**Hand-over note: six-rotor meal delivery drone**

The customer flies restaurant meals from shopping-centre roofs to street kiosks up to 3 km away. Scooter riders lose too much time in lifts and traffic. They want a six-rotor delivery drone for a pilot fleet, 100 aircraft a year.

What it must do:
- Carry 2.5 kg, box included. The kiosk takes a single-use box 300 wide, 332 long and 225 mm high.
- Hover for 21 minutes (0.35 h) with that load and land with at least 10% of its charge. Their chargers are built for 44.4 V packs and a hover draw of about 1.1 kW.
- Let the box go at the kiosk without hands, but never because power fails. A lift table 320 mm wide rises between the legs; the box floor must hang at least 70 mm above the pad.
- Take off at 12 kg or less, the limit of their permit.
- Fit a landing bay 1.7 x 1.7 m and 0.6 m high, rotors included.
- Come down slowly, not fall, if a rotor or the main supply fails. It crosses busy streets.
- Survive an 80 mm drop onto its legs, fully loaded.
- Find the kiosk's landing mark, see obstacles ahead, and stay in touch over the mobile network.
- Fly in light rain.

Ground crew must turn it round with a full charge in one minute, without tools. A depot technician must be able to change a broken arm with hand tools. They expect the front arms to take most of the knocks.

Price: we need a works cost below 6,000 dollars, without the box.

Our shop mills, turns, cuts and folds sheet, welds, prints plastics, moulds small parts and fills circuit boards. Regional suppliers do castings, composites, extrusions, vacuum forming, springs, rubber, packaging and coatings, and we buy motors, cells and radios.

---

**What the load and the clock ask for**

My mass budget is 7.35 kg with an empty box, or about 9.35 kg at take-off. I estimate that the finished design comes out heavier, at about 8.6 kg and 10.55 kg, so I size for the heavier figure. Each rotor must then lift 10.55 x 9.81 / 6 = 17.2 N, and I take 17.5 N, which also covers the rotors' slight lean.

**Rotors: as large as the bay allows**

At a given thrust, hover power falls as the disc grows. A 15 inch propeller would need a third more power than a 20 inch one, far above 1.1 kW. A 24 inch disc is 610 mm across, so in a 1.7 m bay no rotor axis can lie more than 545 mm from either centreline. With 30 mm between neighbouring discs, the front pair would be only 420 mm apart and would overlap. I choose 20 inch.

The middle rotors stand at x = ±500 mm, the front and rear ones about 513 mm ahead and behind. Neighbouring axes are at least 544 mm apart, which leaves 36 mm between discs. The overall plan is 1,508 x 1,533 mm.

Hover takes 0.44 N m at 3,200 rpm, or 147 W at the shaft. At 4.2 A and 44.4 V each rotor draws 186 W, and six draw 1.12 kW. The direct-drive motor gives 0.45 N m continuously and 0.9 N m at peak, against 0.84 N m for 34 N of thrust. There is no gearbox to wear.

Each rotor is canted 5 degrees about its arm, which helps its yaw torque. The middle rotors hang below their arms because the satellite aerials stand on top, inside the disc. The rear rotors sit above, with the mobile-network aerials below.

**Arms: stiffness, price and a quick change**

The front arm has the longest lever, 464 - 52 = 412 mm from rotor axis to socket mouth. Peak thrust gives 34 x 0.412 = 14 N m. A 28 x 0.8 mm tube has a section modulus of 452 mm3, so it sees 31 MPa and bends 1.8 mm at the rotor. Carbon tubes of the same section would save about 200 g over six arms, but the cost aim decides for drawn 7075 aluminium, sawn and cross-drilled.

A split, milled socket clamps each tube with two M3 screws. A 4 mm pin in a 4.1 mm hole sets the cant: 0.1 / 14 is 0.4 degrees of play. The front arms will be changed most, so their pin sits in a sprung lever that a thumb lifts. The power and signal wires are fixed to the arm alone, and their plugs pass the socket's 26 mm bore.

**Keeping heat in reach and rain out**

Each motor controller sits in a milled 6061 pod at the arm's end. A silicone pad carries its heat into the floor. The cap has radial ribs and an O-ring, and a silicone-filled grommet closes the hole for the motor leads.

**Holding the box without power**

Electromagnets would drop the box when power fails. Instead a servo turns a crank of 11 mm radius, and two links push two hooks outward under a board strap inside the box lid. The crank stops 6 degrees past centre, and two springs hold it there.

Each hook moves 12.2 mm. Its toe lies 8.4 mm under the strap when shut and stands 3.8 mm clear when open. If the box's 24.5 N still hangs on the toes, friction of 0.4 at the toes asks about 24.5 x 0.4 x 11 mm = 0.11 N m. The rods' friction in their guides may double that, still well within the 0.5 N m at which the servo is rated. Fixed fingers beside the hooks centre the box and strip it off the toes.

**Legs between the lift table and the blades**

The table needs 320 mm between the legs, and the middle discs begin 246 mm from the centreline. Legs at ±195 mm leave 360 mm between the joints at their lower ends, the narrowest place the table passes, and about 35 mm from leg beam to blade tip. The box floor hangs 344 - 34 - 225 = 85 mm above the pad.

Legs and skids are 7075 tube, bonded into printed nylon joints. Two 1.5 mm aluminium plates, 34 mm apart, tie sockets, leg beams and battery deck together.

**Battery behind, parachute above**

Twenty-one minutes at 1.14 kW, electronics included, takes 399 Wh. Twelve 11 Ah cells in series hold 488 Wh. The box blocks the way from below and the parachute needs the roof, so the pack slides in from behind on two rails. It plugs itself in, and two sprung bolts jump up behind it.

The bought parachute is rated for 12 kg. At 5 g each of its two cords pulls 10.55 x 9.81 x 5 / 2 = 259 N, on eye bolts rated at 50 kg, or 490 N. If the aircraft is tipping, one cord may take the whole 517 N, so stronger eye bolts are needed. It has its own backup cell, which also keeps the failure monitor alive.

If a middle rotor stops, the opposite one is shut down and four rotors carry 26 N each, above their motors' continuous rating. Without a front motor, hover should just be possible near peak thrust. That leaves too little thrust to steer or to meet a gust above a street, so the failure monitor is set to fire the parachute then too, except below the height it needs to open, where the other five rotors must set the aircraft down. That height is entered before release, once tests have shown it. Without a rear motor the torques cannot balance, and the parachute fires.

**Eyes and radios**

A radar looks ahead through the nose panel. A bar below and ahead of the nose carries three downward cameras and a rangefinder. Radar, cameras, radios, computer, servo, motors and connectors are bought.

**What 100 aircraft a year can pay for**

A 10,000 dollar mould would add 100 dollars to every shell in the first year, so shells and brackets are sintered PA12 with walls mostly 1.6 mm thick. Frame plates are laser-cut. Propellers run at 600 a year and earn moulds, one for each hand, in glass-filled nylon. Their roots are thick ovals blended into the hub, with flutes underneath to thin the plastic for cooling.

**Cables**

AWG10 leads run from the battery dock to a board between the plates. It feeds each arm through its own 15 A fuse. A power pair and a signal pair run inside each tube, with thin coax in the middle and rear arms. The camera cable climbs inside a hollow strut.

**Assembly and service**

Sockets and distribution board go on the lower plate first, then the latch, the finished arms and the leg frames. The upper plate closes the frame. Belly, cameras, upper body, avionics, parachute, canopy, propellers and battery follow. Last, each propeller is balanced on its own motor, with dabs of lacquer on the light blades.

**Check against the brief**

- Payload: 2.5 kg met by thrust, with 34 N at peak against 17.5 N in hover, but not yet shown for the motors' heat, at 0.44 of 0.45 N m. The box weighs about half a kilogram, which leaves 2 kg for the meal.
- Hover: 21 minutes leaves 18% of the charge by calculation; to be tested.
- Supply: 44.4 V met. The draw is 1.14 kW, which is still about the 1.1 kW asked for.
- Range: to be tested. Six kilometres in 21 minutes needs 4.8 m/s over the ground.
- Take-off mass: 10.55 kg estimated, inside 12 kg but about 1.2 kg over my budget; to be weighed.
- Bay: met, at 1,508 x 1,533 x 509 mm.
- Box, table and release: 85 mm against 70 mm and 360 mm against 320 mm, met. The latch stays shut without power.
- Slow descent: missed near the ground. Below the height that the parachute needs to open, the aircraft falls if the main supply or a rear motor fails. Tests must show that height, and we must then work out how to slow or avoid such a fall. Above it, the descent is to be tested with the stronger eye bolts, and so is setting down on four or five rotors below it. A parachute landing may break the legs.
- Drop: to be tested. For 100 mm I estimate 41 MPa in the leg beams, of about 48, and up to 225 MPa in the plates, of 240.
- Landing mark, obstacles and mobile link: equipment fitted; to be tested.
- Rain and one-minute turnround: to be tested. The battery change needs no tools.
- Arm change: met with hand tools, but slow. The roof lid and canopy come off first, to reach the front arms' plugs and the radios that the other arms' aerial leads run to. Those leads must also be untaped from the latch tray, and the middle right arm's clamp screws need a leg frame off, for which the upper body must come off too. Spare arms come with a propeller already balanced on their motor, so the depot need not balance it.
- Cost: not costed, so the 6,000 dollars are not shown to be met; parts, purchases and labour must be priced before release. Aluminium tubes and plates, printed shells and few moulds serve it.

Three more weak spots remain. Loaded hover uses 98% of the motors' continuous torque, so climbs and fast cruise draw on the peak rating. All six could overheat together in flight, so before release a bench run through a full loaded trip on a hot day must show that the windings stay within their limit; if they do not, we need a larger motor, which adds mass and hover draw. The arms ring at about 40 Hz, near rotor speed in empty hover, so propellers are balanced to about 2 g mm, and again whenever a propeller has been off its motor. Balancing them off the motor would not do: 0.1 mm of play in the bore can shift a propeller's 96 g by 0.05 mm, which alone makes 4.8 g mm. The blade roots still need a spin and fatigue test. The model does not yet have a remedy for a fall from below the parachute's opening height, the stronger eye bolts, or the larger motor that the bench run may call for.

design.py (build123d, millimetres) builds the pieces and their assembly, and ends with product, the parts list, where each made piece names the folder of its shop programs. Its other words: bodies: what moves as one, the first standing still; joins: how the copies of a body hold; joints: a tree, each at 0 in the pose drawn; stops: copies that meet at the end of a range; loops: pins that close a linkage; springs: their two ends; cables: drawn only; order: each copy with the way it comes from, and how far; show: about six seconds of the product at work; limbs: a latch, tab or flap that bends as part of its piece; carries: the load of its use; yearly: how many are made in a year; spec: the ratings, loads, sizes and flows of such a product; drives: what moves each axis; tools: tool points with their payload; balances: it walks, flies, swims or balances; harnesses: wires and cables with their ends, holds and runs, cut to length. Part 1 of 4:

FILE: design.py
"""Six-rotor delivery drone with its parcel box. The nose points to -y, the aircraft's left side is +x."""

import functools
import math

from build123d import *


# Holes for screws
M4, M4_CLEAR, M3, M3_CLEAR, M25, M25_CLEAR = 4, 4.5, 3, 3.4, 2.5, 2.7
ST29_PILOT, ST22_PILOT, ST22_CLEAR = 2.3, 1.7, 2.5
CLINCH_HOLE, INSERT_HOLE = 4.2, 4
BOARD_T = 1.6
PACK_VOLTS, HOVER_AMPS = 44.4, 4.2  # twelve cells; the current of one rotor

# Rotors. Heights on the body count from the plane of the arms.
ARM_Z = 344  # plane of the arms above the floor
CANT = 5  # each rotor leans about its arm, the way that helps its yaw torque
STATIONS = {"Front": (318, -513, -55, 464), "Middle": (500, 0, 0, 432), "Rear": (312, 512, 57, 447)}  # x, y, heading, rotor axis to socket block
ROTORS = [  # station, side, spin seen from above (1: anticlockwise), blade angle from the arm
    ("Front", 1, 1, 40), ("Middle", 1, 1, 49), ("Rear", 1, -1, 62),
    ("Front", -1, -1, 106), ("Middle", -1, -1, 25), ("Rear", -1, 1, 18)]

# Arms and sockets
ARM_D, ARM_WALL = 28, 0.8
SOCKET_SEAT, SOCKET_DEPTH, SOCKET_BORE = 28.1, 45, 26  # H8 seat for drawn and anodised 28 tube, and the cable way behind it
BLOCK_L, BLOCK_W, FRAME_GAP, BLOCK_PITCH, SOCKET_THREAD = 14, 37, 34, 30, 8
SLEEVE_D, SLEEVE_L = 32, 52
EAR_W, EAR_L, EAR_DROP, EAR_BLEND = 14, 16, 25.5, 6.5
CLAMP_X, CLAMP_Z = (40, 47.5), -21
SLIT_W, SLIT_SAW, SLIT_END, SLIT_Z = 1.5, 40, 22, -32
ARM_PIN_X, ARM_PIN_D, ARM_PIN_HOLE = 42, 4, 4.1  # the pin clocks the rotor's cant within 0.4 degrees
PIN_RAKE = 9  # square to the line from the lock lever's pivot, so that a pull on the arm cannot lift the pin

# Lock levers of the front arms; x counts from the socket's mouth
COLLAR_L, COLLAR_GAP, TONGUE_L = 66, 0.5, 91
LEVER_PIVOT, LEVER_H, LEVER_IN, LEVER_OUT = (62, 26), 12, 24, 31
LEVER_SPRING_X, LEVER_STOP_X, LEVER_SWING, LEVER_PIN_D = 79, 89, 4, 3
LEVER_SPRING = (5, 0.6, 10, 13)  # outside, wire, fitted and free length
LEVER_SEAT = 17  # where that spring stands, from the arm's axis
LOCK_PIN_L, LOCK_PIN_IN, LEVER_EYE = 10, 1.8, (-9, 27)

# Pods; the motor is on the -z side, the arm on the -x side
POD_D, POD_H, POD_BORE, POD_FLOOR = 70, 28, 67, 2
NECK_END, NECK_BLEND, NECK_BUTT = 42, 6.5, 27.6
SPIGOT_D, SPIGOT_L, SPIGOT_BORE = 26.2, 20, 19
POD_SCREW_X, COAX_HOLE, COAX_WAY = -52, 7, 4.6
CAP_SEAT_D, CAP_D, CAP_T, CAP_FLOOR = 68, 67.8, 4.5, 1.5
CAP_RIBS, CAP_RIB_T, CAP_RIB_R, CAP_CORNER = 18, 1, 32, 1.1
CAP_SCREW_Y, ESC_SCREW_Y, POD_LOBE, POD_CORNER, CAP_THREAD = 28.8, 21, 7, 3.2, 8
LAMP_W, LAMP_H, LAMP_Z, LENS_BACK = 28, 9, 0, 33
LEAD_HOLE_AT, LEAD_HOLE_D = (-13.5, 13.5), 10
GROMMET_BORE, GROMMET_HOLE, GROMMET_D, GROMMET_LIP = 5, 8, 11, 1.5  # silicone fills it round the motor leads
CAP_SEAL, CAP_GROOVE_D, CAP_GROOVE_W, CAP_LEAD = (66, 1), 66.4, 1.4, 0.4  # O-ring, squeezed 20%
GAP_PAD, GAP_PAD_FREE, GAP_PAD_X = (9, 26, 3), 3.5, 23.5  # as fitted, and the thickness of the sheet
ESC_D, ESC_W, ESC_WIRES, ESC_WIRE_HOLE = 62, 49, [(-19, 3), (-19, -3)], 1.7
POD_INSIDE = POD_FLOOR - POD_H / 2
ESC_Z = POD_INSIDE + GAP_PAD[2]
CAP_Z = POD_H / 2 - CAP_T

# Outrunner motors, 5010 size: four M3 on a 25 circle, three M3 on an 18 circle round a 6 pilot
MOTOR_D, MOTOR_H, BELL_TOP, MOTOR_BASE_T = 57, 28.5, 25, 4
STATOR_D, STATOR_H, STATOR_Z, STATOR_SLOTS, POLES = 50, 10, 8.5, 24, 28
STATOR_BORE, COIL_END = 18, 3
MOTOR_PCD, PROP_PCD, PROP_SEAT_D, SHAFT_D = 25, 18, 24, 6
BEARING_D, BEARING_W, BEARING_Z = 13, 5, (4, 15)  # 686 ball bearings

# Propellers, 20 x 7 inch: 17.5 N for 0.44 N m at 3200 rpm in hover, 34 N for 0.84 N m at 4500 rpm
HUB_D, HUB_H, HUB_FACE_D, ROOT_BLEND = 32, 9, 26, 3
HUB_SCREW_ANGLE = 60  # the screws stand between the blades
FLUTES = [(-5.5, 8, 25, 0.3), (0, 5, 38, 0.5), (5.5, 8, 44, 1.3)]  # y, from, to, height of the floor: they core hub and root from below and leave ribs
FLUTE_W, FLUTE_CORNER, FLUTE_DRAFT, FLUTE_RUN_OUT = 2.2, 0.8, 2, 20
BLADE = [  # radius, leading edge, trailing edge, thickness, twist
    (22, 10, -10, 7.6, 0), (36, 13, -15, 5.8, 15), (52, 19, -25, 4.2, 21), (72, 22, -30, 3.5, 20),  # the root is a thick oval
    (100, 21, -29, 3.2, 16), (140, 18, -25, 2.7, 12), (180, 15, -20, 2.2, 9), (215, 11, -16, 1.8, 8), (240, 8, -13, 1.4, 7), (254, 4, -10, 1.2, 7)]
FOIL = [(1, 0), (0.7, 0.42), (0.35, 0.72), (0.12, 0.56), (0.03, 0.28), (0, 0), (0.03, -0.22), (0.12, -0.3), (0.35, -0.28), (0.7, -0.14), (1, 0)]
OVAL = [(1, 0), (0.8, 0.4), (0.45, 0.5), (0.18, 0.43), (0.04, 0.24), (0, 0), (0.04, -0.24), (0.18, -0.43), (0.45, -0.5), (0.8, -0.4), (1, 0)]
TRAILING_EDGE = 0.8
WASHER_D, WASHER_T = 24, 2.5

# Aerials
SADDLE_W, SADDLE_L, SADDLE_DROP, SADDLE_TOP, PLATFORM_D = 34, 19, 5, 19, 48
RADOME_FOOT, RADOME_LOW, RADOME_TOP, RADOME_H = 46, 41, 36, 46
HELIX_D, HELIX_H = 28, 38
FIN_H, FIN_SWEEP, FIN_LEAN = 48, 16, 22
DIPOLE, DIPOLE_Z, DIPOLE_WAY = (7, 0.8, 40), 6, 3.2

# Centre frame
PLATE_T, PLATE_INSET = 1.5, 3.5
PLATE_IN = FRAME_GAP / 2
PLATE_OUT = PLATE_IN + PLATE_T
BELLY_SCREWS = [(54, -85), (56, 70)]
BODY_SCREWS = [(16, -192), (70, 85), (12, 141)]
TRAY_POSTS = [(54, -76), (48, -152)]
CHIN_SCREWS = [(10, -194), (10, -181)]
CHIN_CABLE, CAMERA_RISER, CHIN_CABLE_D = (23, -187), (31, -184), 9
PDB_W, PDB_FRONT, PDB_REAR, PDB_SCREWS = 44, -114, 105, [(17, -106), (17, -57), (17, 24), (17, 100)]
PDB_PLUGS = {"Front": (72, -64.5), "Middle": (59, 12), "Rear": (104, 82)}  # power socket behind the arm socket; y of the throttle socket
PDB_INLET_Y, STANDOFF_L = -60, 6
PDB_Z = STANDOFF_L - PLATE_OUT
BOX_SENSOR, BOX_SENSOR_D = (0, 95), 10

# Body shells
WALL = 1.6
NOSE_Y, TAIL_Y = -206, 156
HULL = [(36, NOSE_Y, 14), (72, -158, 60), (72, -15, 200), (88, 105, 60), (88, 128, 10), (45, TAIL_Y, 14)]  # half plan: x, y, corner radius
BELLY_DEPTH, BELLY_ROUND, DECK_Z, DECK_T = 23, 8, 23, 1.8
SKIN = [  # y, half width below, half width at the shoulder, shoulder height, crown height, shoulder radius
    (-215, 35, 33.5, 139, 145, 30), (-200, 44.5, 42.5, 138, 149, 20), (-184, 56, 54, 138, 153, 12), (-168, 68, 65, 138, 157, 10),
    (-152, 74, 70, 138, 159, 10), (-134, 75, 72, 138, 161, 12), (-110, 75, 72, 139, 162, 14), (-80, 75, 72, 139, 162, 14),
    (-45, 75, 70, 140, 161, 13), (0, 74, 66, 141, 159, 11), (50, 69, 62, 141, 156, 10), (100, 63, 57, 141, 153, 10), (150, 57, 52, 141, 149, 10)]
SKIN_FOOT, UNDER_CANOPY, DRAFT = 10, 3.2, 0.8
HATCH_Y, HATCH_Z, HATCH_CORNER, SEAM, GUTTER = -70, 134, 6, 0.2, 5  # the roof's tail is the parachute's lid, flush behind a hairline
CANOPY_EDGE = [(-230, 20), (-72, 20, 8), (-84, 62, 8), (-15, HATCH_Z, 0.6), (HATCH_Y, HATCH_Z, HATCH_CORNER)]  # from the side: y, z, corner radius
SNAPS, SNAP_T, SNAP_W, SNAP_BARB, SNAP_PLAY = [(55, 17), (50, 88)], 2, 10, 1.1, 0.3  # four of them let the lid go at about 40 N
KEEPER_Z, SNAP_ROOT, SNAP_SWING, FLANK_TOP = 126, 141, 4.5, 138
FLANK_EDGE = [(-82, DECK_Z), (-94, 64), (-24, FLANK_TOP), (148, FLANK_TOP)]  # the black body under it
FLANK_PANEL, PANEL_STEP = [(24, 119), (76, 119), (88, 133), (38, 133)], 0.5
FACET_AT, FACET_ANGLE = (45, -199), 53  # the flat of each cheek
CHEEK = [(-1, 131), (54, 131), (54, 101), (-1, 61)]  # along the flat, and height
CHEEK_SLIT = [(57, 95), (57, 86), (19, 58), (7, 58)]
SCOOP_TIP, SCOOP_RIM, SCOOP_DEPTH = (25, 125, 14), -2, 10
SCOOP_MOUTH = [(48, 124), (65, 121), (56, 102), (48, 102)]  # from ahead: x, z
SPLASH, SPLASH_DEPTH = [(-1, 131), (57, 131), (57, 86), (19, 58), (-1, 58)], 16  # rain trap behind each cheek; it drains through the slit
FILTER, FILTER_AT, FILTER_LAND = (30, 42, 3), (15, 109), 3
DIMPLE_D, DIMPLE_DEPTH, ROOF_DIMPLE = 3.5, 0.6, (-11, -88)
PANEL_W, PANEL_LOW, PANEL_HIGH, PANEL_DEPTH = 55, 15, 126, 14
ARCH_W, ARCH_TOP, NOSE_WALL = 60, 141, 2
ARCH_RIM, ARCH_GAP = 1.2, 0.4  # the nose wall's rim stands behind the arch's edge and keeps the rain out
PANEL_SCREW_Z, RADAR_SCREW_Z, RADAR_PLUG_Z = (30, 114), (48, 96), 72
RADAR = (44, 8, 64)
CANOPY_SCREW_Z, CANOPY_SCREW_Y = 28, (-204, -130, -102)
NOSE_WINDOW, NOSE_WINDOW_Z = (18, 8, 4), 132
BAY_SCREWS, NOSE_SCREWS, SHELL_BOSS = [(43, -23.5), (67.6, -52)], [(24, -201.5)], (6, 10)
BEACON, BEACON_AT, BEACON_H, LAMP_D = [(0, -13), (12, 8), (-12, 8)], (0, -103, 161.5), 3, 5
BULKHEAD_Y, BAY_TOP = -19, 115.4
BAY_FOOT_X, BAY_FOOT_H, DOCK_RIB, DOCK_RIB_Z = 56, 6, (2, 12), 11  # the bay is screwed to the leg beams
DRIVER_HOLE, FAIRLEAD_T, FAIRLEAD_RIM, HOLD_DOWN = 7, 6, 9, ((40, 50), 34, 0.5)
TAIL_VENT_Y, TAIL_VENT_Z = (104, 110, 116, 122), 126
SWITCH_AT, SWITCH_L = (72, -56, 58), 16

# Battery; its origin is the middle of the front face's lower edge
PACK_W, PACK_L, PACK_H, PACK_WALL, LID_T = 170, 172, 91.6, 1.8, 2
PACK_SHOULDER, PACK_TOP_W, PACK_FOOT_W = 81, 128, 160
HANDLE = (80, 28, 26)  # width, reach and height of its lower edge
PACK_Y = BULKHEAD_Y + 1
PACK_MID = PACK_H / 2
CELLS, CELL, CELL_Y = 12, (8, 118, 78), 28
TAB_Z, TAB_W, TAB_T, TAB_PROUD, TAB_SLOT = 29, 14, 0.4, 2, (1, 15)  # the tabs pass the board and are soldered on its open face
FOAM, FOAM_FREE = (90, 76, 5), 7  # as fitted, and the thickness of the sheet
BMS_Y, BMS_SIZE, BMS_SCREWS, PLUG_SCREWS = 14, (140, 80), [(57, -34), (57, 34)], [(0, -14), (0, 14)]
CARRIER_T, CARRIER_SKIN = CELL_Y - BMS_Y - BOARD_T, 1.2
LID_SCREWS, LID_RIB_Z = [(76, 12), (76, 74)], (20, 66)
RAIL_X, RAIL_W, RAIL_H = 60, 4, 3
RAIL_END, RAIL_POINT, GROOVE_W, GROOVE_MOUTH = 140, 14, 4.6, (16, 24)  # they find each other from 7 mm aside
DOCK, DOCK_L, DOCK_FLANGE, DOCK_PITCH, DOCK_STAND, BLADE_PITCH, BLADE_HOLE = (30, 12), 14, 3, 46, 5, 16, 4.5
PLUG_L, DOCK_PIN, DOCK_TONGUE = 13, (5, 11), (3, 7, 8)  # the pack has the sockets, sunk in its case; the aircraft has the pins
DOCK_FLOAT, DOCK_RING_D, DOCK_BUSH, DOCK_BUSH_FLANGE = 1.4, 10, (4.4, 3.1), (13, 1)  # the dock floats on two foam rings
CATCH_X, CATCH_Z, CATCH_T, CATCH_W, CATCH_GAP, CATCH_OFFSET = 24, 15.5, 7.7, 19, 0.5, 4
CATCH_TRAVEL, CATCH_LEDGE, CATCH_SHOULDER = 6, 2, (4, 8)
CATCH_SPRING = (5, 0.6, 20, 27)  # 5.5 N shut, 10 N pressed down

# Avionics
POST_L, FOOT_T, TRAY_T, SOCKET_H = 60, 2, 2, 4
TRAY_Z = PLATE_OUT + FOOT_T + POST_L
TRAY_TOP = TRAY_Z + TRAY_T
TRAY, TRAY_SLOT_Y = [(36, -169), (54, -157), (60, -70), (50, -62)], -113
FC_Y, FC_SIZE, FC_PITCH, ISOLATOR_H = -143, (72, 50), (62, 40), 8
MODULE, MODULE_PITCH, MODEM_Y, RECEIVER_Y = (50, 19, 6), 60, -96, -74
COMPUTER_Y, COMPUTER, COMPUTER_PITCH, COMPUTER_BOARD = -150, (70, 56, 12), (40, 48), 5.6
COMPUTER_SOCKETS = {"power": (-30.5, 18, 12.6), "link": (-30.5, -4, 10), "camera": (30.5, -8, 10), "fan": (30.5, 18, 10)}
SINK, SINK_BASE, SINK_PITCH, SINK_FINS = (50, 36, 12), 2.5, 43, 4
FAN, FAN_T, FAN_PITCH, FAN_BORE, FAN_HUB = 30, 10, 24, 27.6, 16
CHUTE, CHUTE_TAIL_H, CHUTE_Y, CHUTE_PLUG_Z = (90, 208, 37), 27, -62, 10  # 0.58 litres
CHUTE_SCREWS, CHUTE_BOSS = [(50, -6), (50, 50)], 7
CHUTE_Z = BAY_TOP + DECK_T
ANCHOR, ANCHOR_D, ANCHOR_THREAD = (53, -54), 10, 12  # the parachute's bridle pulls on both frame plates here
FRAME_POSTS = [(64, 45), (66, 75)]  # the same posts tie the plates together under the battery
EYE_BORE, EYE_WIRE, EYE_Z, EYE_SHANK = 9, 4, 10, 11

# Landing gear
LEG_X, LEG_Y, LEG_D, SKID_D, GEAR_WALL = 195, -32, 25, 20, 0.8
SKID_Z, FOOT_SPAN, FOOT_D, FOOT_H, PAD_H = 46, 468, 27, 62, 16
PAD_SPIGOT, PAD_BARB, GLUE_GAP = (17, 11), 0.8, 0.2
BEAM, BEAM_Z, BEAM_ROOT, GUSSET_X, ELBOW_DROP, ELBOW_D = 26, 2, (44, 68), 150, 46, 31
BEAM_SCREWS = [(x, y) for x in (48, 55.5, 63) for y in (-8, 8)]
LEG_TOP, TEE_SEAT, TEE_H, TEE_L = -16, 12, 42, 76
LEG_L = ARM_Z + LEG_TOP - SKID_Z - TEE_SEAT
SKID_PAST = 4
SKID_L = FOOT_SPAN + 2 * SKID_PAST

# Cargo latch, on the line of the legs
THROW, LINK_L, PAST_CENTRE, CRANK_SWING = 11, 26, 6, 90
CRANK_R = 10  # circle of the stop pin and the magnet
CRANK_D, CRANK_T, CRANK_HUB_D, CRANK_H, SPLINE_D, SPLINE_Z = 28, 5, 10, 9, 5.9, 5
SPLINE_ROOT, SPLINE_TEETH, SPLINE_PLAY = 5.4, 25, 0.06
STOP_PIN_D, MAGNET, CRANK_WASHER_D = 3, (5, 5), 8.5  # the magnet gives 10 mT at the Hall switches
LINK_W, LINK_T, BUSH_D, BUSH_L, BUSH_FLANGE = 8.5, 2, 4.4, 2.4, (7, 0.8)
ROD_D, ROD_L, ROD_PIN, ROD_FLAT, ROD_FLATS, ROD_HOOK = 8, 76, 5, 2, [(0, 11), (55, 72)], 60
GUIDE_D, GUIDE_L, GUIDE_BORE, GUIDE_PLAY = 11, 28, 8.1, 0.3
LATCH_SPRING = (7, 0.6, 20, 38)  # outside, wire, length when closed, free length
HOOK_T, HOOK_W, HOOK_BACK, HOOK_WEB, HOOK_TOE, HOOK_BEND = 1.5, 16, 4, 9, 21.5, 1.5
HOOK_POST, HOOK_POST_W, HOOK_POST_DROP, HOOK_SLOT_W, POST_BLEND = (85, 116), 25, 30, HOOK_W + 0.6, 6
FINGER_X, FINGER_TIP_X, FINGER_W, FINGER_POINT = (88, 103.5), (91, 94), 35, 16  # fixed fingers centre the box and strip it off the toes
LATCH_TRAY, LATCH_POSTS, COAX_WAYS, COAX_Z = (86, 36), [(38, -12), (38, 12)], (26, 31.5), -9
SERVO, SERVO_EARS, SERVO_EAR_T, SERVO_AXIS = (40.4, 20), 54.5, 2.5, 10.1  # standard servo, holes 49.5 x 10, 25-tooth spline
SERVO_MID = SERVO_AXIS - SERVO[0] / 2
SERVO_SCREWS = [(SERVO_MID + x / 2, y / 2) for x in (-49.5, 49.5) for y in (-10, 10)]

# Camera bar; its origin is the middle of its open top
BAR_Y, BAR_Z, BAR, BAR_CORNER = -255, -48, (146, 28, 24), 11
LENS_X, BARREL_D, BARREL_H, LENS_D, RANGE_X = (-56, 0, 56), 26, 12, 14, -34
STRUT, STRUT_BORE, STRUT_FOOT_X, BAR_LID_T, CHIN_PAD_T = (17, 11), 6.5, 51, 3, 4
BAR_SCREW_X, CAMERA_BOARD, CAMERA_BOARD_Z, CAMERA_SCREW_X, CAMERA_PLUG_X = 68, (128, 20), -15, 20, 30

# Parcel box; its origin is the middle of its top
BOX, BOX_Y, BOX_TOP, CARD = (300, 332, 225), -6, -34, 1
FLAP, TUCK_GAP, WINDOW_X, WINDOW_W = 22, 0.8, (78, 122), 44
SLOT_X, SLOT_W = (82, 105), FINGER_W + 1
SIDE_PANEL, PANEL_CORNER = (BOX[1] - 2 * CARD, BOX[2] - 2 * CARD), 3
TUCK_W = BOX[0] - 2 * FLAP - 4
STRAP = (292, 80, 5)  # 9 MPa beside the slots with the full box at 3 g
STRAP_DROP = 2 * CARD + STRAP[2]
HOOK_DROP = STRAP_DROP - BOX_TOP + HOOK_T
BOX_STOPS, BOX_STOP_D, BOX_PAD, BOX_PAD_FREE = [(40, -158), (30, 138)], 10, 4, 5  # their foam pads keep the box level and still on the toes

CUT, KEEP = Mode.SUBTRACT, Mode.INTERSECT
UP, DOWN, LEFT, RIGHT, AFT, AHEAD = (0, 0, 1), (0, 0, -1), (1, 0, 0), (-1, 0, 0), (0, 1, 0), (0, -1, 0)
SIDES = (1, -1)


def seat(at, way=UP):
    """A place whose z axis points along way."""
    return Location(Plane(at, z_dir=way))


def both(points, *rest):
    """The points and their mirror images in x."""
    return [(side * p[0], *p[1:], *rest) for side in SIDES for p in points]


def ring(diameter, count, z=0):
    return [polar(diameter / 2, 360 * k / count, z) for k in range(count)]


def polar(radius, angle, z=0):
    return (radius * math.cos(math.radians(angle)), radius * math.sin(math.radians(angle)), z)


def grid(pitch, y, z):
    return both([(pitch[0] / 2, y + side * pitch[1] / 2) for side in SIDES], z)


def block(x, y, z, mode=Mode.ADD):
    """A box feature; each size is a range, or a width about zero."""
    spans = [sorted(s) if isinstance(s, (tuple, list)) else (-s / 2, s / 2) for s in (x, y, z)]
    with Locations(tuple((a + b) / 2 for a, b in spans)):
        Box(*(b - a for a, b in spans), mode=mode)


def posts(points, way, diameter, length, mode=Mode.ADD):
    """Round bosses that start at the points."""
    with Locations(*[seat(p, way) for p in points]):
        Cylinder(diameter / 2, length, align=(Align.CENTER, Align.CENTER, Align.MIN), mode=mode)


def holes(points, way, diameter, depth, lead=0):
    """Holes that start at the points, with a lead-in chamfer if asked."""
    posts(points, way, diameter, depth, CUT)
    if lead:
        with Locations(*[seat(p, way) for p in points]):
            Cone(diameter / 2 + lead, diameter / 2 - lead, 2 * lead, align=(Align.CENTER, Align.CENTER, Align.MIN), mode=CUT)


def outline(points, radius=0):
    """A polygon sketch; a third number on a point is its corner radius."""
    with BuildSketch(mode=Mode.PRIVATE) as sketch:
        flat = [p[:2] for p in points]
        turn = sum(a[0] * b[1] - a[1] * b[0] for a, b in zip(flat, flat[1:] + flat[:1]))
        Polygon(*(flat if turn > 0 else flat[::-1]), align=None)
        for x, y, *own in points:
            if corner := own[0] if own else radius:
                fillet(sketch.vertices().sort_by_distance((x, y, 0))[0], corner)
    return sketch.sketch


def inset(sketch, amount):
    return Face(sketch.face().outer_wire().offset_2d(-amount))


def across(y):
    """The x-z plane at y; it faces the nose."""
    return Plane.XZ.offset(-y)


def facet(side, u, z, n=0):
    """A point u along a cheek's flat and n outside it."""
    c, s, _ = polar(1, FACET_ANGLE)
    return Vector(side * (FACET_AT[0] + u * c + n * s), FACET_AT[1] + u * s - n * c, z)


def facet_out(side):
    return facet(side, 0, 0, 1) - facet(side, 0, 0)


def on_facet(side, points, n, grow=0):
    """A rounded outline that lies n outside a cheek's flat."""
    plane = Plane(facet(side, 0, 0, n), x_dir=(facet(side, 1, 0) - facet(side, 0, 0)) * side, z_dir=facet_out(side))
    sketch = outline([(side * u, z) for u, z in points], 1)
    return plane * (inset(sketch, -grow) if grow else sketch)


def pin_seat(x, angle=0):
    """A raked pin's place on an arm tube's skin, so far from +y about x; its z axis points outward."""
    out, back, _ = polar(1, PIN_RAKE)
    return Rot(angle, 0, 0) * seat((x, ARM_D / 2, 0), (-back, out, 0))


def slider_x(turn):
    """Where a hook rod's pin stands when the crank has turned so far from closed."""
    x, y, _ = polar(THROW, turn - PAST_CENTRE)
    return x + math.sqrt(LINK_L**2 - y**2)


ROD_X = slider_x(0) - ROD_PIN
HOOK_TRAVEL = slider_x(0) - slider_x(CRANK_SWING)
MODULE_SCREWS = both([(MODULE_PITCH / 2, y, 0) for y in (MODEM_Y, RECEIVER_Y)])
TRAY_THREADS = grid(FC_PITCH, FC_Y, 0) + MODULE_SCREWS
LOWER_THREADS = both(BELLY_SCREWS + CHIN_SCREWS + PDB_SCREWS, 0)
UPPER_THREADS = both(BODY_SCREWS + TRAY_POSTS, 0) + grid(COMPUTER_PITCH, COMPUTER_Y, 0)
TABS = [((k - (CELLS - 1) / 2) * CELL[0], side * TAB_Z) for side in SIDES for k in range(CELLS)]

# Frames of the six arms, in the order of ROTORS; x points outward along the arm
BODY = Pos(0, 0, ARM_Z)
ARMS = [Pos(side * STATIONS[s][0], STATIONS[s][1], 0) * Rot(0, 0, 90 + side * (STATIONS[s][2] - 90)) for s, side, _, _ in ROTORS]
SOCKETS = [arm * Pos(-STATIONS[r[0]][3], 0, 0) for arm, r in zip(ARMS, ROTORS)]
SOCKET_SCREWS = [(place * Pos(-BLOCK_L / 2, side * BLOCK_PITCH / 2, 0)).position for place in SOCKETS for side in SIDES]


# ---- Body shells


@functools.cache
def skin(depth):
    """The upper body's outer form, or the surface that lies so deep inside it."""
    with BuildPart(mode=Mode.PRIVATE) as form:
        for k, (y, low, high, shoulder, crown, radius) in enumerate(SKIN):
            before, after = SKIN[max(k - 1, 0)], SKIN[min(k + 1, len(SKIN) - 1)]
            side = depth * math.hypot(1, (after[1] - before[1]) / (after[0] - before[0])) if k else depth / 2
            lean = DRAFT if k == 0 else 0
            with BuildSketch(across(y + depth * (k in (0, len(SKIN) - 1))).rotated((-lean, 0, 0))) as section:
                with BuildLine():
                    top, foot = (high - side, shoulder - depth), (low - side, SKIN_FOOT - depth)
                    Polyline((-top[0], top[1]), (-foot[0], foot[1]), foot, top)
                    ThreePointArc(top, (0, crown - depth), (-top[0], top[1]))
                make_face()
                fillet(section.vertices().group_by(Axis.Y)[-1], radius - depth)
        loft()
    return form.part


@functools.cache
def hull(depth=0):
    """The plan of the lower body."""
    plan = outline(HULL + [(-x, y, r) for x, y, r in HULL[::-1]])
    return inset(plan, depth) if depth else plan


def prism(points):
    """A side view, drawn out across the body."""
    return extrude(Plane.YZ * outline(points), amount=PACK_W, both=True, mode=Mode.PRIVATE)


def limb_openings():
    """Cuts the openings for the arm sockets and the leg beams."""
    for place in SOCKETS:
        with BuildSketch(Plane(place * Location(Plane.YZ)), mode=Mode.PRIVATE) as gap:
            Circle(SLEEVE_D / 2 + 0.4)
            with Locations((0, -SLEEVE_D / 4 - 0.2)):
                RectangleRounded(EAR_W + 8, SLEEVE_D / 2 + 0.4, 3)
        extrude(gap.sketch, amount=SLEEVE_L, mode=CUT)
    with BuildSketch(Plane.YZ, mode=Mode.PRIVATE) as gap:
        with Locations((LEG_Y, BEAM_Z)):
            RectangleRounded(BEAM + 0.8, BEAM + 0.8, 7)
        with Locations((LEG_Y, 0)):
            Rectangle(HOOK_POST_W + 0.8, PLATE_IN + 0.4, align=(Align.CENTER, Align.MAX))
    extrude(gap.sketch, amount=PACK_W, both=True, mode=CUT)


def arch(grow=0):
    """The opening in the canopy's nose, from ahead."""
    half = [(ARCH_W / 2 + grow + 1.6, 0), (ARCH_W / 2 + grow, ARCH_TOP + grow, ARCH_W / 2 + grow - 0.5)]
    return outline(half + [(-p[0], *p[1:]) for p in half[::-1]])


def canopy_arch():
    return extrude(across(NOSE_Y + NOSE_WALL + 0.5) * arch(), amount=2 * PANEL_DEPTH, dir=AHEAD, mode=Mode.PRIVATE)


def behind_cheek(side, window, depth, length, grow=0):
    """A prism across the body, from so deep behind a cheek's opening outward."""
    return extrude(Pos(-side * depth, 0, 0) * on_facet(side, window, SCOOP_RIM, grow), amount=length, dir=(side, 0, 0), mode=Mode.PRIVATE)


def cheek_windows(side):
    return [behind_cheek(side, window, SCOOP_DEPTH, PACK_W) for window in (CHEEK, CHEEK_SLIT)]


@functools.cache
def canopy_screws():
    """Where each head bears on the skin, and the way out."""
    left = [max(skin(0).find_intersection_points(Axis((0, y, CANOPY_SCREW_Z), LEFT)), key=lambda hit: hit[0].X) for y in CANOPY_SCREW_Y]
    return [tuple(Vector(side * v.X, v.Y, v.Z) for v in hit) for side in SIDES for hit in left]


def snap_tabs():
    """They hang from the parachute's lid; the barbs are sloped on both sides, so that the ejector pushes them free."""
    with BuildPart(mode=Mode.PRIVATE) as tabs:
        for side in SIDES:
            for x, y in SNAPS:
                section = [(x, SNAP_ROOT + 12), (x, KEEPER_Z + 0.25), (x + SNAP_BARB, KEEPER_Z - 0.7), (x + SNAP_BARB, KEEPER_Z - 1.2), (x, KEEPER_Z - 4.5),
                           (x - SNAP_T, KEEPER_Z - 4.5), (x - SNAP_T, SNAP_ROOT + 12)]
                extrude(across(y) * outline([(side * u, z) for u, z in section]), amount=SNAP_W / 2, both=True)
    return tabs.part


def make_canopy():
    """The nose's cover. Its rear edge runs on under the parachute's lid as a gutter."""
    end, sky = FLANK_EDGE[2][0], 200
    band = prism([(HATCH_Y - GUTTER, sky), (HATCH_Y - GUTTER, HATCH_Z - GUTTER), (end, HATCH_Z - GUTTER), (end, HATCH_Z + GUTTER),
                  (HATCH_Y + GUTTER, HATCH_Z + GUTTER), (HATCH_Y + GUTTER, sky)])
    with BuildPart() as canopy:
        add(skin(0))
        add(prism([*CANOPY_EDGE, (HATCH_Y, sky), (CANOPY_EDGE[0][0], sky)]), mode=KEEP)
        with BuildPart(mode=CUT):
            add(skin(WALL))
            add(band, mode=CUT)
        with BuildPart():
            add(skin(WALL + SEAM))
            add(band, mode=KEEP)
        add([skin(UNDER_CANOPY - SEAM), canopy_arch(), *cheek_windows(1), *cheek_windows(-1)], mode=CUT)
        extrude(Plane(BEACON_AT) * outline(BEACON, 2), amount=BEACON_H, dir=UP, mode=CUT)
        holes([BEACON_AT], DOWN, LAMP_D + 0.1, 2 * WALL)
        holes([(*ROOF_DIMPLE, BEACON_AT[2] - DIMPLE_DEPTH)], UP, DIMPLE_D, BEACON_H)
        for at, out in canopy_screws():
            holes([at + out], -out, ST22_CLEAR, WALL + 2)
    return canopy.part


def make_parachute_lid():
    """The parachute throws it off upward; a lanyard keeps it on the bag."""
    front, low, tail, sky = HATCH_Y + SEAM, HATCH_Z + SEAM, TAIL_Y + 4, 200
    with BuildPart() as lid:
        add(skin(0))
        with BuildPart(mode=CUT):
            add(skin(WALL))
            add(snap_tabs(), mode=CUT)
            for x, y in both(SNAPS):  # ribs that stand on the flanks
                block((x, math.copysign(PACK_W / 2, x)), (y + SNAP_W, y + SNAP_W + 3), (FLANK_TOP, sky), CUT)
        with BuildPart(mode=KEEP):
            add(prism([(front, sky), (front, low, HATCH_CORNER - SEAM), (tail, low), (tail, sky)]))
            add(snap_tabs())
    return lid.part


def make_beacon_lens():
    with BuildPart() as lens:
        extrude(inset(outline(BEACON, 2), GLUE_GAP / 2), amount=BEACON_H, dir=UP)
    return lens.part


def filter_seat(side):
    """On the back of the rain trap, looking into the body."""
    return Plane(facet(side, *FILTER_AT, SCOOP_RIM) - Vector(side * SPLASH_DEPTH, 0, 0), x_dir=facet(side, 1, 0) - facet(side, 0, 0), z_dir=-facet_out(side))


def make_left_scoop():
    """Air inlet: a three-sided hood with an open front, on a rain trap inside the canopy. The air turns forward again to reach the filter."""
    def hood(corners, tip, *depths):
        base, rim = ([facet(1, u, z, SCOOP_RIM) - Vector(x, 0, 0) for u, z in corners] for x in depths)
        peak = facet(1, *tip)
        sides = [loop for k in range(4) for loop in ([base[k - 1], base[k], rim[k], rim[k - 1]], [rim[k - 1], rim[k], peak])]
        return Solid(Shell([Face(Wire.make_polygon(loop)) for loop in (base[::-1], *sides)])).fix()

    def within(gap):
        (front, top), (back, _), (_, knee), (_, low) = CHEEK
        return [(front + gap, top - gap), (back - gap, top - gap), (back - gap, knee + gap / 2), (front + gap, low + 2 * gap + 0.5)]

    u, z, n = SCOOP_TIP
    with BuildPart() as scoop:
        add(behind_cheek(1, SPLASH, SPLASH_DEPTH, 3 * SCOOP_DEPTH, WALL))
        add(behind_cheek(1, SPLASH, SPLASH_DEPTH - WALL, 3 * SCOOP_DEPTH), mode=CUT)
        with Locations(filter_seat(1)):
            Box(FILTER[0] - 2 * FILTER_LAND, FILTER[1] - 2 * FILTER_LAND, 2 * WALL, mode=CUT)
        add(behind_cheek(1, CHEEK, SCOOP_DEPTH + 0.5, 2 * SCOOP_DEPTH, WALL - 0.4))
        add(skin(WALL), mode=KEEP)
        add(hood(within(0.4), SCOOP_TIP, SCOOP_DEPTH, 0))
        add(hood(within(0.4 + WALL), (u, z - 1.5, n - 2.5), SCOOP_DEPTH + 2 * WALL, WALL), mode=CUT)
        extrude(across(NOSE_Y) * outline(SCOOP_MOUTH, 1.5), amount=facet(1, *SCOOP_TIP).Y + 3 - NOSE_Y, dir=AFT, mode=CUT)
        holes([facet(1, u + 2, z + 1.5 - DIMPLE_DEPTH, n - 4)], facet(1, 0, 16, 5.6) - facet(1, 0, 0), DIMPLE_D, 2)
    return scoop.part


def make_right_scoop():
    with BuildPart() as scoop:
        mirror(make_left_scoop(), about=Plane.YZ)
    return scoop.part


def make_nose_panel():
    """Radome of the forward radar."""
    with BuildPart() as panel:
        for wall, mode in ((0, Mode.ADD), (WALL, CUT)):
            with BuildPart(mode=mode) as form:
                with BuildSketch(across(0)):
                    with Locations((0, (PANEL_LOW + PANEL_HIGH) / 2)):
                        SlotOverall(PANEL_HIGH - PANEL_LOW - 2 * wall, PANEL_W - 2 * wall, rotation=90)
                extrude(amount=PANEL_DEPTH - wall)
                fillet(form.edges().group_by(Axis.Y)[0], 3.5 - wall)
        screws = [(0, 0, z) for z in PANEL_SCREW_Z]
        posts(screws, AHEAD, 6, PANEL_DEPTH - 1)
        holes(screws, AHEAD, ST22_PILOT, 10)
    return panel.part


def make_belly():
    with BuildPart() as belly:
        for wall, mode in ((0, Mode.ADD), (WALL, CUT)):
            with BuildPart(mode=mode) as form:
                extrude(hull(wall), amount=BELLY_DEPTH - wall, dir=DOWN)
                fillet(form.edges().group_by(Axis.Z)[0], BELLY_ROUND - wall)
        screws = both(BELLY_SCREWS + CHIN_SCREWS, -BELLY_DEPTH)
        posts([(x, y, z + 1) for x, y, z in screws], UP, 8, BELLY_DEPTH - PLATE_OUT - 1)
        holes(screws, UP, M3_CLEAR, 6)
        posts(both(BOX_STOPS, -BELLY_DEPTH), DOWN, BOX_STOP_D, -BOX_TOP - BELLY_DEPTH - BOX_PAD)
        holes([(*CHIN_CABLE, -BELLY_DEPTH)], UP, CHIN_CABLE_D, 6)
        holes([(*BOX_SENSOR, -BELLY_DEPTH)], UP, BOX_SENSOR_D, 6)
        limb_openings()
    return belly.part


def make_deck():
    """Waist band and battery deck, with the rails, the guides of the catches and the posts for the canopy."""
    under = DECK_Z - DECK_T
    with BuildPart() as deck:
        extrude(hull(), amount=DECK_Z, dir=UP)
        extrude(hull(WALL), amount=under, dir=UP, mode=CUT)
        with BuildPart(mode=CUT):  # avionics opening
            extrude(hull(7), amount=DECK_Z, dir=UP)
            block(PACK_W, (NOSE_Y, BULKHEAD_Y - WALL), (0, DECK_Z), KEEP)
            holes(both(BAY_SCREWS + NOSE_SCREWS, 0), UP, SHELL_BOSS[0] + 1, DECK_Z)
        with BuildSketch():
            with Locations((0, (BULKHEAD_Y + TAIL_Y) / 2)):
                RectangleRounded(2 * RAIL_X - 24, PACK_L - 36, 12)
        extrude(amount=DECK_Z, mode=CUT)
        holes(both(BAY_SCREWS + NOSE_SCREWS, under), UP, ST22_CLEAR, DECK_T)
        half = [(RAIL_W / 2, PACK_Y + 1), (RAIL_W / 2, RAIL_END - RAIL_POINT), (0.5, RAIL_END)]
        for side in SIDES:
            extrude(Pos(side * RAIL_X, 0, DECK_Z) * outline(half + [(-x, y) for x, y in half[::-1]]), amount=RAIL_H, dir=UP)
        face, way = TAIL_Y + CATCH_GAP, CATCH_W / 2 + 0.3
        for x in (CATCH_X, -CATCH_X):  # guide, spring ledge and screw boss of each catch
            block((x - way - 2, x + way + 2), (TAIL_Y - 1, face + CATCH_T), (0, DECK_Z - CATCH_GAP))
            block((x - way, x + way), (face, face + CATCH_T), (CATCH_LEDGE, DECK_Z), CUT)
            block((x + CATCH_OFFSET - 4.5, x + CATCH_OFFSET + 4.5), (TAIL_Y - 8, TAIL_Y - 1), (CATCH_Z - 4.5, DECK_Z))
            holes([(x + CATCH_OFFSET, face, CATCH_Z)], AHEAD, INSERT_HOLE, 9)
        feet = both(BODY_SCREWS + TRAY_POSTS, PLATE_OUT)
        with BuildSketch(Plane.XY.offset(PLATE_OUT)):
            for x, y, _ in feet:
                reach = (0, math.copysign(14, y)) if abs(x) < ARCH_W / 2 else (math.copysign(14, x), 0)
                SlotCenterPoint((x + reach[0] / 2, y + reach[1] / 2), (x, y), 11)
            add(hull(1), mode=KEEP)
        extrude(amount=DECK_Z - PLATE_OUT)
        holes([(x, y, z + FOOT_T) for x, y, z in feet], UP, 8, 3)
        holes(feet, UP, M3_CLEAR, 5)
        with BuildPart():
            with Locations(*[Plane(at, x_dir=UP, z_dir=(-out.X, -out.Y, 0)) * Pos(under - CANOPY_SCREW_Z, 0, 0) for at, out in canopy_screws()]):
                Box(10, 6, 10.5, align=(Align.MIN, Align.CENTER, Align.MIN))
            add(skin(WALL), mode=KEEP)
        for at, out in canopy_screws():
            holes([at], -out, ST22_PILOT, 10.5)
        limb_openings()
    return deck.part


def make_battery_bay():
    """Flanks, the bulkhead that carries the dock, and the roof on which the parachute lies."""
    tail, dock_z = FLANK_EDGE[-1][0], DECK_Z + PACK_MID
    with BuildPart() as bay:
        add(skin(UNDER_CANOPY))
        add(prism([*FLANK_EDGE, (tail, BAY_TOP), (BULKHEAD_Y, BAY_TOP), (BULKHEAD_Y, DECK_Z)]), mode=KEEP)
        with BuildPart(mode=CUT):
            add(skin(UNDER_CANOPY + WALL))
            add(prism([(-120, 15), (-120, 145), (tail - WALL, 145), (tail - WALL, CHUTE_Z), (BULKHEAD_Y - WALL, CHUTE_Z), (BULKHEAD_Y - WALL, 15)]), mode=KEEP)
            for side in SIDES:
                for x, y in SNAPS:  # keepers of the parachute's lid
                    block((side * (x + SNAP_PLAY), side * PACK_W / 2), (y - SNAP_W / 2 - 1, y + SNAP_W / 2 + 1), (KEEPER_Z, KEEPER_Z + 3), CUT)
                    for end in SIDES:
                        block((side * (x - SNAP_T), side * PACK_W / 2), (y + end * (SNAP_W / 2 + SEAM), y + end * (SNAP_W / 2 + 2)), (KEEPER_Z, KEEPER_Z + 3), CUT)
                block((side * (BAY_FOOT_X - FAIRLEAD_RIM), side * PACK_W / 2), (LEG_Y - FAIRLEAD_RIM, BULKHEAD_Y), (BAY_TOP - FAIRLEAD_T, BAY_TOP), CUT)
            holes(both(BAY_SCREWS, DECK_Z), UP, *SHELL_BOSS)
        holes(both(BAY_SCREWS, DECK_Z), UP, ST22_PILOT, SHELL_BOSS[1])
        block(CHUTE[0] + 1, (CHUTE_Y, tail + 1), (CHUTE_Z, 150), CUT)
        posts(both(CHUTE_SCREWS, CHUTE_Z), UP, 9, CHUTE_BOSS)
        holes(both(CHUTE_SCREWS, CHUTE_Z), UP, INSERT_HOLE, CHUTE_BOSS)
        with BuildSketch(Plane.YZ):
            with Locations(*[(y, TAIL_VENT_Z) for y in TAIL_VENT_Y]):
                SlotOverall(11, 4, rotation=90)
        extrude(amount=PACK_W, both=True, mode=CUT)
        with BuildPart(mode=CUT):
            add(prism([(*corner, 1.5) for corner in FLANK_PANEL]))
            add(skin(UNDER_CANOPY + PANEL_STEP), mode=CUT)
        holes(both(BODY_SCREWS[-1:], BAY_TOP), UP, DRIVER_HOLE, DECK_T)
        for z, way in ((BAY_TOP, DOWN), (BAY_TOP - FAIRLEAD_T, UP)):  # the bridle's fairleads; the driver reaches the bay's screws through them
            holes(both([(BAY_FOOT_X, LEG_Y)], z), way, DRIVER_HOLE, FAIRLEAD_T / 2, lead=1.2)
        posts([SWITCH_AT], RIGHT, 18, 5)
        holes([SWITCH_AT], RIGHT, 8.3, 6)
        pads, pad_l, pad_h = HOLD_DOWN
        for side in SIDES:  # the pads that keep the battery's nose down, and its end stops
            block([side * x for x in pads], (BULKHEAD_Y, BULKHEAD_Y + pad_l), (BAY_TOP - pad_h, BAY_TOP))
            block((side * (RAIL_X - RAIL_W / 2), side * (RAIL_X + RAIL_W / 2)), (BULKHEAD_Y, PACK_Y), (DECK_Z, BAY_TOP))
        (rib_t, rib_h), foot, web = DOCK_RIB, PLATE_OUT + BAY_FOOT_H, BAY_FOOT_X - 6
        face, toe = BULKHEAD_Y - WALL, LEG_Y - 5
        gusset = outline([(toe, DECK_Z), (face + 1, DECK_Z), (face + 1, BAY_TOP), (face - rib_h, dock_z + DOCK_RIB_Z + rib_t)])
        for side in SIDES:
            extrude(Plane.YZ.offset(side * web) * gusset, amount=rib_t / 2, both=True)
            block((side * (web - rib_t / 2), side * (BAY_FOOT_X + 6)), (toe, face - 0.3), (foot - 3, foot))
            block((side * (web - rib_t / 2), side * (BAY_FOOT_X + 6)), (toe, face + 1), (DECK_Z, foot + 3))
            block(2 * web, (face - rib_h, face + 1), (dock_z + side * DOCK_RIB_Z - rib_t / 2, dock_z + side * DOCK_RIB_Z + rib_t / 2))
        feet = both([(BAY_FOOT_X, LEG_Y)], PLATE_OUT)
        posts(feet, UP, 9, BAY_FOOT_H)
        holes(feet, UP, M3_CLEAR, BAY_FOOT_H)
        holes(both([(BAY_FOOT_X, LEG_Y)], foot), UP, 7, 3)
        dock = both([(DOCK_PITCH / 2, BULKHEAD_Y, dock_z)])
        posts(dock, AHEAD, DOCK_BUSH_FLANGE[0], WALL + DOCK_STAND)
        holes(dock, AHEAD, ST29_PILOT, WALL + DOCK_STAND)
        block(DOCK[0] + 2 * DOCK_FLOAT, (BULKHEAD_Y - 3, PACK_Y), (dock_z - DOCK[1] / 2 - DOCK_FLOAT, dock_z + DOCK[1] / 2 + DOCK_FLOAT), CUT)
    return bay.part


def make_nose_wall():
    """It closes the canopy's arch and carries the radar. Rain runs down inside its rim and off ahead of the deck."""
    with BuildPart() as wall:
        extrude(across(NOSE_Y + NOSE_WALL) * arch(ARCH_RIM), amount=PANEL_DEPTH, dir=AHEAD)
        extrude(across(NOSE_Y) * arch(), amount=PANEL_DEPTH, dir=AHEAD, mode=CUT)
        split(bisect_by=across(SKIN[0][0] + WALL + ARCH_GAP).rotated((-DRAFT, 0, 0)), keep=Keep.BOTTOM)
        split(bisect_by=Plane.XY.offset(DECK_Z))
        with BuildSketch(across(NOSE_Y)):
            with Locations((0, RADAR_PLUG_Z)):
                RectangleRounded(14, 10, 2)
        extrude(amount=-NOSE_WALL, mode=CUT)
        width, height, depth = NOSE_WINDOW
        for rim, mode in ((1.2, Mode.ADD), (0, CUT)):  # the window above the panel is blind
            with BuildSketch(across(NOSE_Y)):
                with Locations((0, NOSE_WINDOW_Z)):
                    RectangleRounded(width + 2 * rim, height + 2 * rim, 2 + rim)
            extrude(amount=-depth - rim, mode=mode)
        rib = outline([(NOSE_Y + 1, DECK_Z), (NOSE_Y + 10, DECK_Z), (NOSE_Y + 4, PANEL_SCREW_Z[1]), (NOSE_Y + 1, PANEL_SCREW_Z[1])])
        for x, _ in both(NOSE_SCREWS):
            extrude(Plane.YZ.offset(x) * rib, amount=1, both=True)
        posts(both(NOSE_SCREWS, DECK_Z), UP, *SHELL_BOSS)
        holes(both(NOSE_SCREWS, DECK_Z), UP, ST22_PILOT, SHELL_BOSS[1])
        holes([(0, NOSE_Y, z) for z in PANEL_SCREW_Z], AFT, ST22_CLEAR, NOSE_WALL)
        holes([(0, NOSE_Y, z) for z in RADAR_SCREW_Z], AFT, M3_CLEAR, NOSE_WALL)
    return wall.part


# ---- Centre frame


def frame_plate(windows, clinch, clear, wide=()):
    with BuildPart() as plate:
        with BuildSketch():
            add(hull(PLATE_INSET))
            for width, front, back, x in [*windows, (2 * CATCH_X + 20, TAIL_Y - 10, TAIL_Y + 10, 0)]:
                with Locations((x, (front + back) / 2)):
                    RectangleRounded(width, back - front, 3, mode=CUT)
            beams = both([(x, LEG_Y + y) for x, y in BEAM_SCREWS])
            with Locations(*[(p.X, p.Y) for p in SOCKET_SCREWS], *beams, *clear):
                Circle(M3_CLEAR / 2, mode=CUT)
            with Locations(*clinch):
                Circle(CLINCH_HOLE / 2, mode=CUT)
            for at, diameter in [*wide, *[(at, M4_CLEAR) for at in both([ANCHOR, *FRAME_POSTS])]]:
                with Locations(at):
                    Circle(diameter / 2, mode=CUT)
        extrude(amount=PLATE_T)
    return plate.part


def make_lower_plate():
    windows = [(48, -172, -122, 0), (22, -98, -62, 0), (88, 34, 84, 0), (64, 110, 136, 0), (24, -14, 16, 0)]
    windows += [(width, front, back, side * x) for side in SIDES for width, front, back, x in ((20, -102, -62, 36), (32, 92, 104, 42))]
    return frame_plate(windows, LOWER_THREADS, both([(x, LEG_Y + y) for x, y in LATCH_POSTS]),
                       [(CHIN_CABLE, CHIN_CABLE_D), (BOX_SENSOR, BOX_SENSOR_D)])


def make_upper_plate():
    windows = [(84, -116, -52, 0), (SERVO_EARS + 6, LEG_Y - 11.5, LEG_Y + 11.5, SERVO_MID), (96, -8, 22, 0), (104, 36, 122, 0)]
    return frame_plate(windows, UPPER_THREADS, both([(BAY_FOOT_X, LEG_Y)]), [(CAMERA_RISER, CHIN_CABLE_D)])


def make_anchor_post():
    with BuildPart() as post:
        posts([(0, 0, 0)], UP, ANCHOR_D, FRAME_GAP)
        holes([(0, 0, 0)], UP, M4 - 0.7, FRAME_GAP)
        holes([(0, 0, 0)], UP, M4, ANCHOR_THREAD)
        holes([(0, 0, FRAME_GAP)], DOWN, M4, ANCHOR_THREAD)
    return post.part

def sleeve_section():
    with BuildSketch(mode=Mode.PRIVATE) as sleeve:
        Circle(SLEEVE_D / 2)
        Rectangle(EAR_W, EAR_DROP, align=(Align.CENTER, Align.MAX))
        fillet(sleeve.vertices().group_by(Axis.Y)[1], EAR_BLEND)
    return sleeve.sketch


def make_arm_socket():
    """Split clamp on a block that also spaces the frame plates; the arm leaves along +x."""
    with BuildPart() as socket:
        extrude(Plane.YZ * sleeve_section(), amount=SLEEVE_L)
        block((0, SLEEVE_L - EAR_L), BLOCK_W, (-EAR_DROP, -SLEEVE_D / 2), CUT)
        block((-BLOCK_L, 0), BLOCK_W, FRAME_GAP)
        holes([(SLEEVE_L, 0, 0)], RIGHT, SOCKET_SEAT, SOCKET_DEPTH, lead=0.5)
        holes([(SLEEVE_L, 0, 0)], RIGHT, SOCKET_BORE, SLEEVE_L + BLOCK_L)
        with BuildSketch(Plane.XZ):
            SlotCenterPoint((SLEEVE_L, SLIT_Z), (SLIT_END, SLIT_Z), SLIT_SAW)
        extrude(amount=SLIT_W / 2, both=True, mode=CUT)
        holes([(x, 0, CLAMP_Z) for x in CLAMP_X], AFT, M3_CLEAR, EAR_W)
        holes([(x, 0, CLAMP_Z) for x in CLAMP_X], AHEAD, M3, EAR_W)
        with Locations(pin_seat(ARM_PIN_X), pin_seat(ARM_PIN_X, 180)):
            Cylinder(ARM_PIN_HOLE / 2, 8, mode=CUT)
        for face in SIDES:
            holes([(-BLOCK_L / 2, side * BLOCK_PITCH / 2, face * PLATE_IN) for side in SIDES], (0, 0, -face), M3, SOCKET_THREAD + 2)
    return socket.part


def make_avionics_tray():
    with BuildPart() as tray:
        with BuildSketch():
            add(outline(TRAY + [(-x, y) for x, y in TRAY[::-1]], 4))
            for size, at in [((48, 9), [(0, TRAY_SLOT_Y)]), ((46, 34), [(0, FC_Y)]), ((12, 50), both([(45, -110)])), ((40, 24), [(0, -85)])]:
                with Locations(*at):
                    RectangleRounded(*size, 3, mode=CUT)
            with Locations(*both(TRAY_POSTS)):
                Circle(M3_CLEAR / 2, mode=CUT)
        extrude(amount=TRAY_T)
        holes(TRAY_THREADS, UP, CLINCH_HOLE, TRAY_T)
    return tray.part


def sink_profile():
    """Corners of the heat sink's extruded section: thin fins between two thick ones that take the fan's screws."""
    width, _, height = SINK
    fins = [(-FAN_PITCH / 2, 6), *[((k - (SINK_FINS - 1) / 2) * 3.8, 1) for k in range(SINK_FINS)], (FAN_PITCH / 2, 6)]
    top = [p for x, t in fins for p in ((x - t / 2, SINK_BASE), (x - t / 2, height), (x + t / 2, height), (x + t / 2, SINK_BASE))]
    return [(width / 2, 0), (-width / 2, 0), (-width / 2, SINK_BASE), *top, (width / 2, SINK_BASE)]


def make_heat_sink():
    with BuildPart() as sink:
        extrude(Plane.XZ * outline(sink_profile()), amount=SINK[1] / 2, both=True)
        holes(both([(SINK_PITCH / 2, 0, 0)]), UP, M3_CLEAR, SINK_BASE)
        holes(grid((FAN_PITCH, FAN_PITCH), 0, 0), UP, M3, SINK[2])
    return sink.part


def circuit_board(size, screws, hole, y=0):
    with BuildPart() as board:
        with BuildSketch():
            with Locations((0, y)):
                RectangleRounded(*size, 3)
            with Locations(*screws):
                Circle(hole / 2, mode=CUT)
        extrude(amount=BOARD_T)
    return board.part


def make_distribution_board():
    return circuit_board((PDB_W, PDB_REAR - PDB_FRONT), both(PDB_SCREWS), 3.2, (PDB_FRONT + PDB_REAR) / 2)


def make_flight_board():
    return circuit_board(FC_SIZE, grid(FC_PITCH, 0, 0), 3.2)


def battery_blank():
    return circuit_board(BMS_SIZE, both(BMS_SCREWS) + PLUG_SCREWS, 3.2)


def make_battery_board():
    with BuildPart() as board:
        add(battery_blank())
        holes(both([(BLADE_PITCH / 2, 0, 0)]), UP, BLADE_HOLE, BOARD_T)
        with BuildSketch():
            with Locations(*TABS):
                SlotOverall(TAB_SLOT[1], TAB_SLOT[0], rotation=90)
        extrude(amount=BOARD_T, mode=CUT)
    return board.part


def make_camera_board():
    return circuit_board(CAMERA_BOARD, both([(CAMERA_SCREW_X, 0)]), ST22_CLEAR)


# ---- Battery


def pack_section():
    half = [(PACK_FOOT_W / 2, 0, 4), (PACK_W / 2, PACK_H * 0.4, 20), (PACK_W / 2, PACK_SHOULDER, 4), (PACK_TOP_W / 2, PACK_H, 6)]
    return outline(half + [(-x, z, r) for x, z, r in half[::-1]])


def rail_groove(side, wall=0):
    """The plan of a groove with its flared mouth, or of the wall round it."""
    half = [(GROOVE_MOUTH[0] / 2 + wall, 0), (GROOVE_W / 2 + wall, GROOVE_MOUTH[1]), (GROOVE_W / 2 + wall, PACK_L)]
    return Pos(side * RAIL_X, 0, 0) * outline(half + [(-x, y) for x, y in half[::-1]])


def make_battery_case():
    with BuildPart() as case:
        extrude(across(0) * pack_section(), amount=PACK_L, dir=AFT)
        chamfer(case.edges().group_by(Axis.Y)[0], 1)
        with BuildPart(mode=CUT):  # the room inside, less the rail grooves' walls and the bosses
            extrude(across(PACK_WALL) * inset(pack_section(), PACK_WALL), amount=PACK_L, dir=AFT)
            for side in SIDES:
                extrude(rail_groove(side, WALL), amount=RAIL_H + 2, dir=UP, mode=CUT)
                for x, z in LID_SCREWS:
                    block((side * (x - 3.5), side * PACK_W / 2), (PACK_L - 12, PACK_L), (z - 3.5, z + 3.5), CUT)
        for side in SIDES:
            extrude(rail_groove(side), amount=RAIL_H + 0.3, dir=UP, mode=CUT)
            posts([(side * (PACK_W / 2 - 1), PACK_L - 28, PACK_MID)], (side, 0, 0), 9, 2)
        shoulder = [(PACK_W / 2 - f * (PACK_W - PACK_TOP_W) / 2, 8, PACK_SHOULDER + f * (PACK_H - PACK_SHOULDER) - 0.3) for f in (0.25, 0.5, 0.75)]
        posts(both([*shoulder, (PACK_W / 2 - 0.3, 8, PACK_H * 0.62)]), AFT, 2.4, PACK_L - 16)  # grip ribs
        holes([(x, PACK_L, z) for x, z in both(LID_SCREWS)], AHEAD, ST29_PILOT, 10)
        block(DOCK[0] + 0.6, (0, PACK_WALL), (PACK_MID - DOCK[1] / 2 - 0.3, PACK_MID + DOCK[1] / 2 + 0.3), CUT)
    return case.part


def make_battery_lid():
    """Rear wall with the pull handle, and the cradle that carries cells and board into the case."""
    reach, front, well = PACK_L - CELL_Y - CELL[1] - FOAM[2], CELL_Y - PACK_L, CELLS * CELL[0] / 2 + FOAM[2]
    with BuildPart() as lid:
        extrude(across(0) * pack_section(), amount=LID_T, dir=AFT)
        for x in (-FOAM[0] / 3, 0, FOAM[0] / 3):
            block((x - WALL / 2, x + WALL / 2), (-reach, 0), (PACK_MID - 30, PACK_MID + 30))
        block(FOAM[0] - 20, (-reach, 1.2 - reach), (PACK_MID - 30, PACK_MID + 30))
        for z in LID_RIB_Z:  # they carry the handle's pull out to the screws
            block(PACK_FOOT_W - 2, (-10, 0), (z - WALL / 2, z + WALL / 2))
        for side in SIDES:
            block((side * well, side * (well + WALL)), (front, 0), (PACK_MID - FOAM[1] / 2, PACK_MID + FOAM[1] / 2))
        screws = [(x, front, PACK_MID + z) for x, z in both(BMS_SCREWS)]
        posts(screws, AFT, 7, 12)
        holes(screws, AFT, ST29_PILOT, 10)
        width, out, low = HANDLE
        cheek = outline([(1, low), (out, low, 3), (out, low + 14, 3), (8, PACK_SHOULDER, 3), (1, PACK_SHOULDER)])
        for side in SIDES:
            extrude(Plane.YZ.offset(side * width / 2) * cheek, amount=1.5, both=True)
        posts([(-width / 2, out - 5, low + 6)], LEFT, 8, width)
        holes([(x, 0, z) for x, z in both(LID_SCREWS)], AFT, M3_CLEAR, LID_T)
    return lid.part


def make_tab_carrier():
    """The cells' front stop. It leads their tabs to the board's slots, and backs the board beside the plug."""
    span, height = 2 * BMS_SCREWS[0][0], BMS_SIZE[1]
    with BuildPart() as carrier:
        block(span + WALL, height, (0, CARRIER_T))
        block(span - WALL, height - 2 * CARRIER_SKIN, (CARRIER_SKIN, CARRIER_T), CUT)
        for _, y in PLUG_SCREWS:
            block(span, (y - WALL / 2, y + WALL / 2), (0, CARRIER_T))
        posts([(x, y, 0) for x, y in both(BMS_SCREWS) + PLUG_SCREWS], UP, 7, CARRIER_T)
        holes(both(BMS_SCREWS, 0), UP, 3.2, CARRIER_T)
        holes([(x, y, CARRIER_T) for x, y in PLUG_SCREWS], DOWN, ST29_PILOT, 10)
        with BuildSketch():
            with Locations(*TABS):
                RectangleRounded(3, TAB_W + 2, 1)
        extrude(amount=CARRIER_SKIN, mode=CUT)
    return carrier.part


def make_battery_catch():
    """A sprung bolt. The pack rides over its ramp, and it jumps up behind the pack's lid; a finger presses it down by the shelf."""
    low, knee = CATCH_LEDGE + CATCH_TRAVEL, DECK_Z - CATCH_GAP
    section = [(low, 0), (knee + CATCH_TRAVEL, 0), (knee + CATCH_TRAVEL, 1), (knee, CATCH_T), (low + 3, CATCH_T, 0.5), (low + 3, CATCH_T + 14, 1), (low, CATCH_T + 14, 1)]
    width = CATCH_SHOULDER[0] + 0.3
    with BuildPart() as catch:
        extrude(Plane.YZ * outline(section), amount=CATCH_W / 2, both=True)
        with BuildSketch():
            with Locations((-CATCH_OFFSET, CATCH_Z + (CATCH_TRAVEL + 0.6) / 2)):
                SlotOverall(CATCH_TRAVEL + CATCH_SHOULDER[0] + 0.6, width, rotation=90)
        extrude(amount=CATCH_T, mode=CUT)
        holes([(CATCH_OFFSET, CATCH_LEDGE, CATCH_T / 2)], AFT, CATCH_SPRING[0] + 0.5, CATCH_SPRING[2])
    return catch.part


def make_dock_bush():
    return flanged_bush(DOCK_BUSH_FLANGE, *DOCK_BUSH)


def make_dock_ring():
    return cylinder(DOCK_RING_D, DOCK_FLANGE, DOCK_BUSH[0])


def pad(size):
    with BuildPart() as sheet:
        with BuildSketch():
            RectangleRounded(size[0], size[1], 1)
        extrude(amount=size[2])
    return sheet.part


def make_cell_foam():
    return pad((*FOAM[:2], FOAM_FREE))
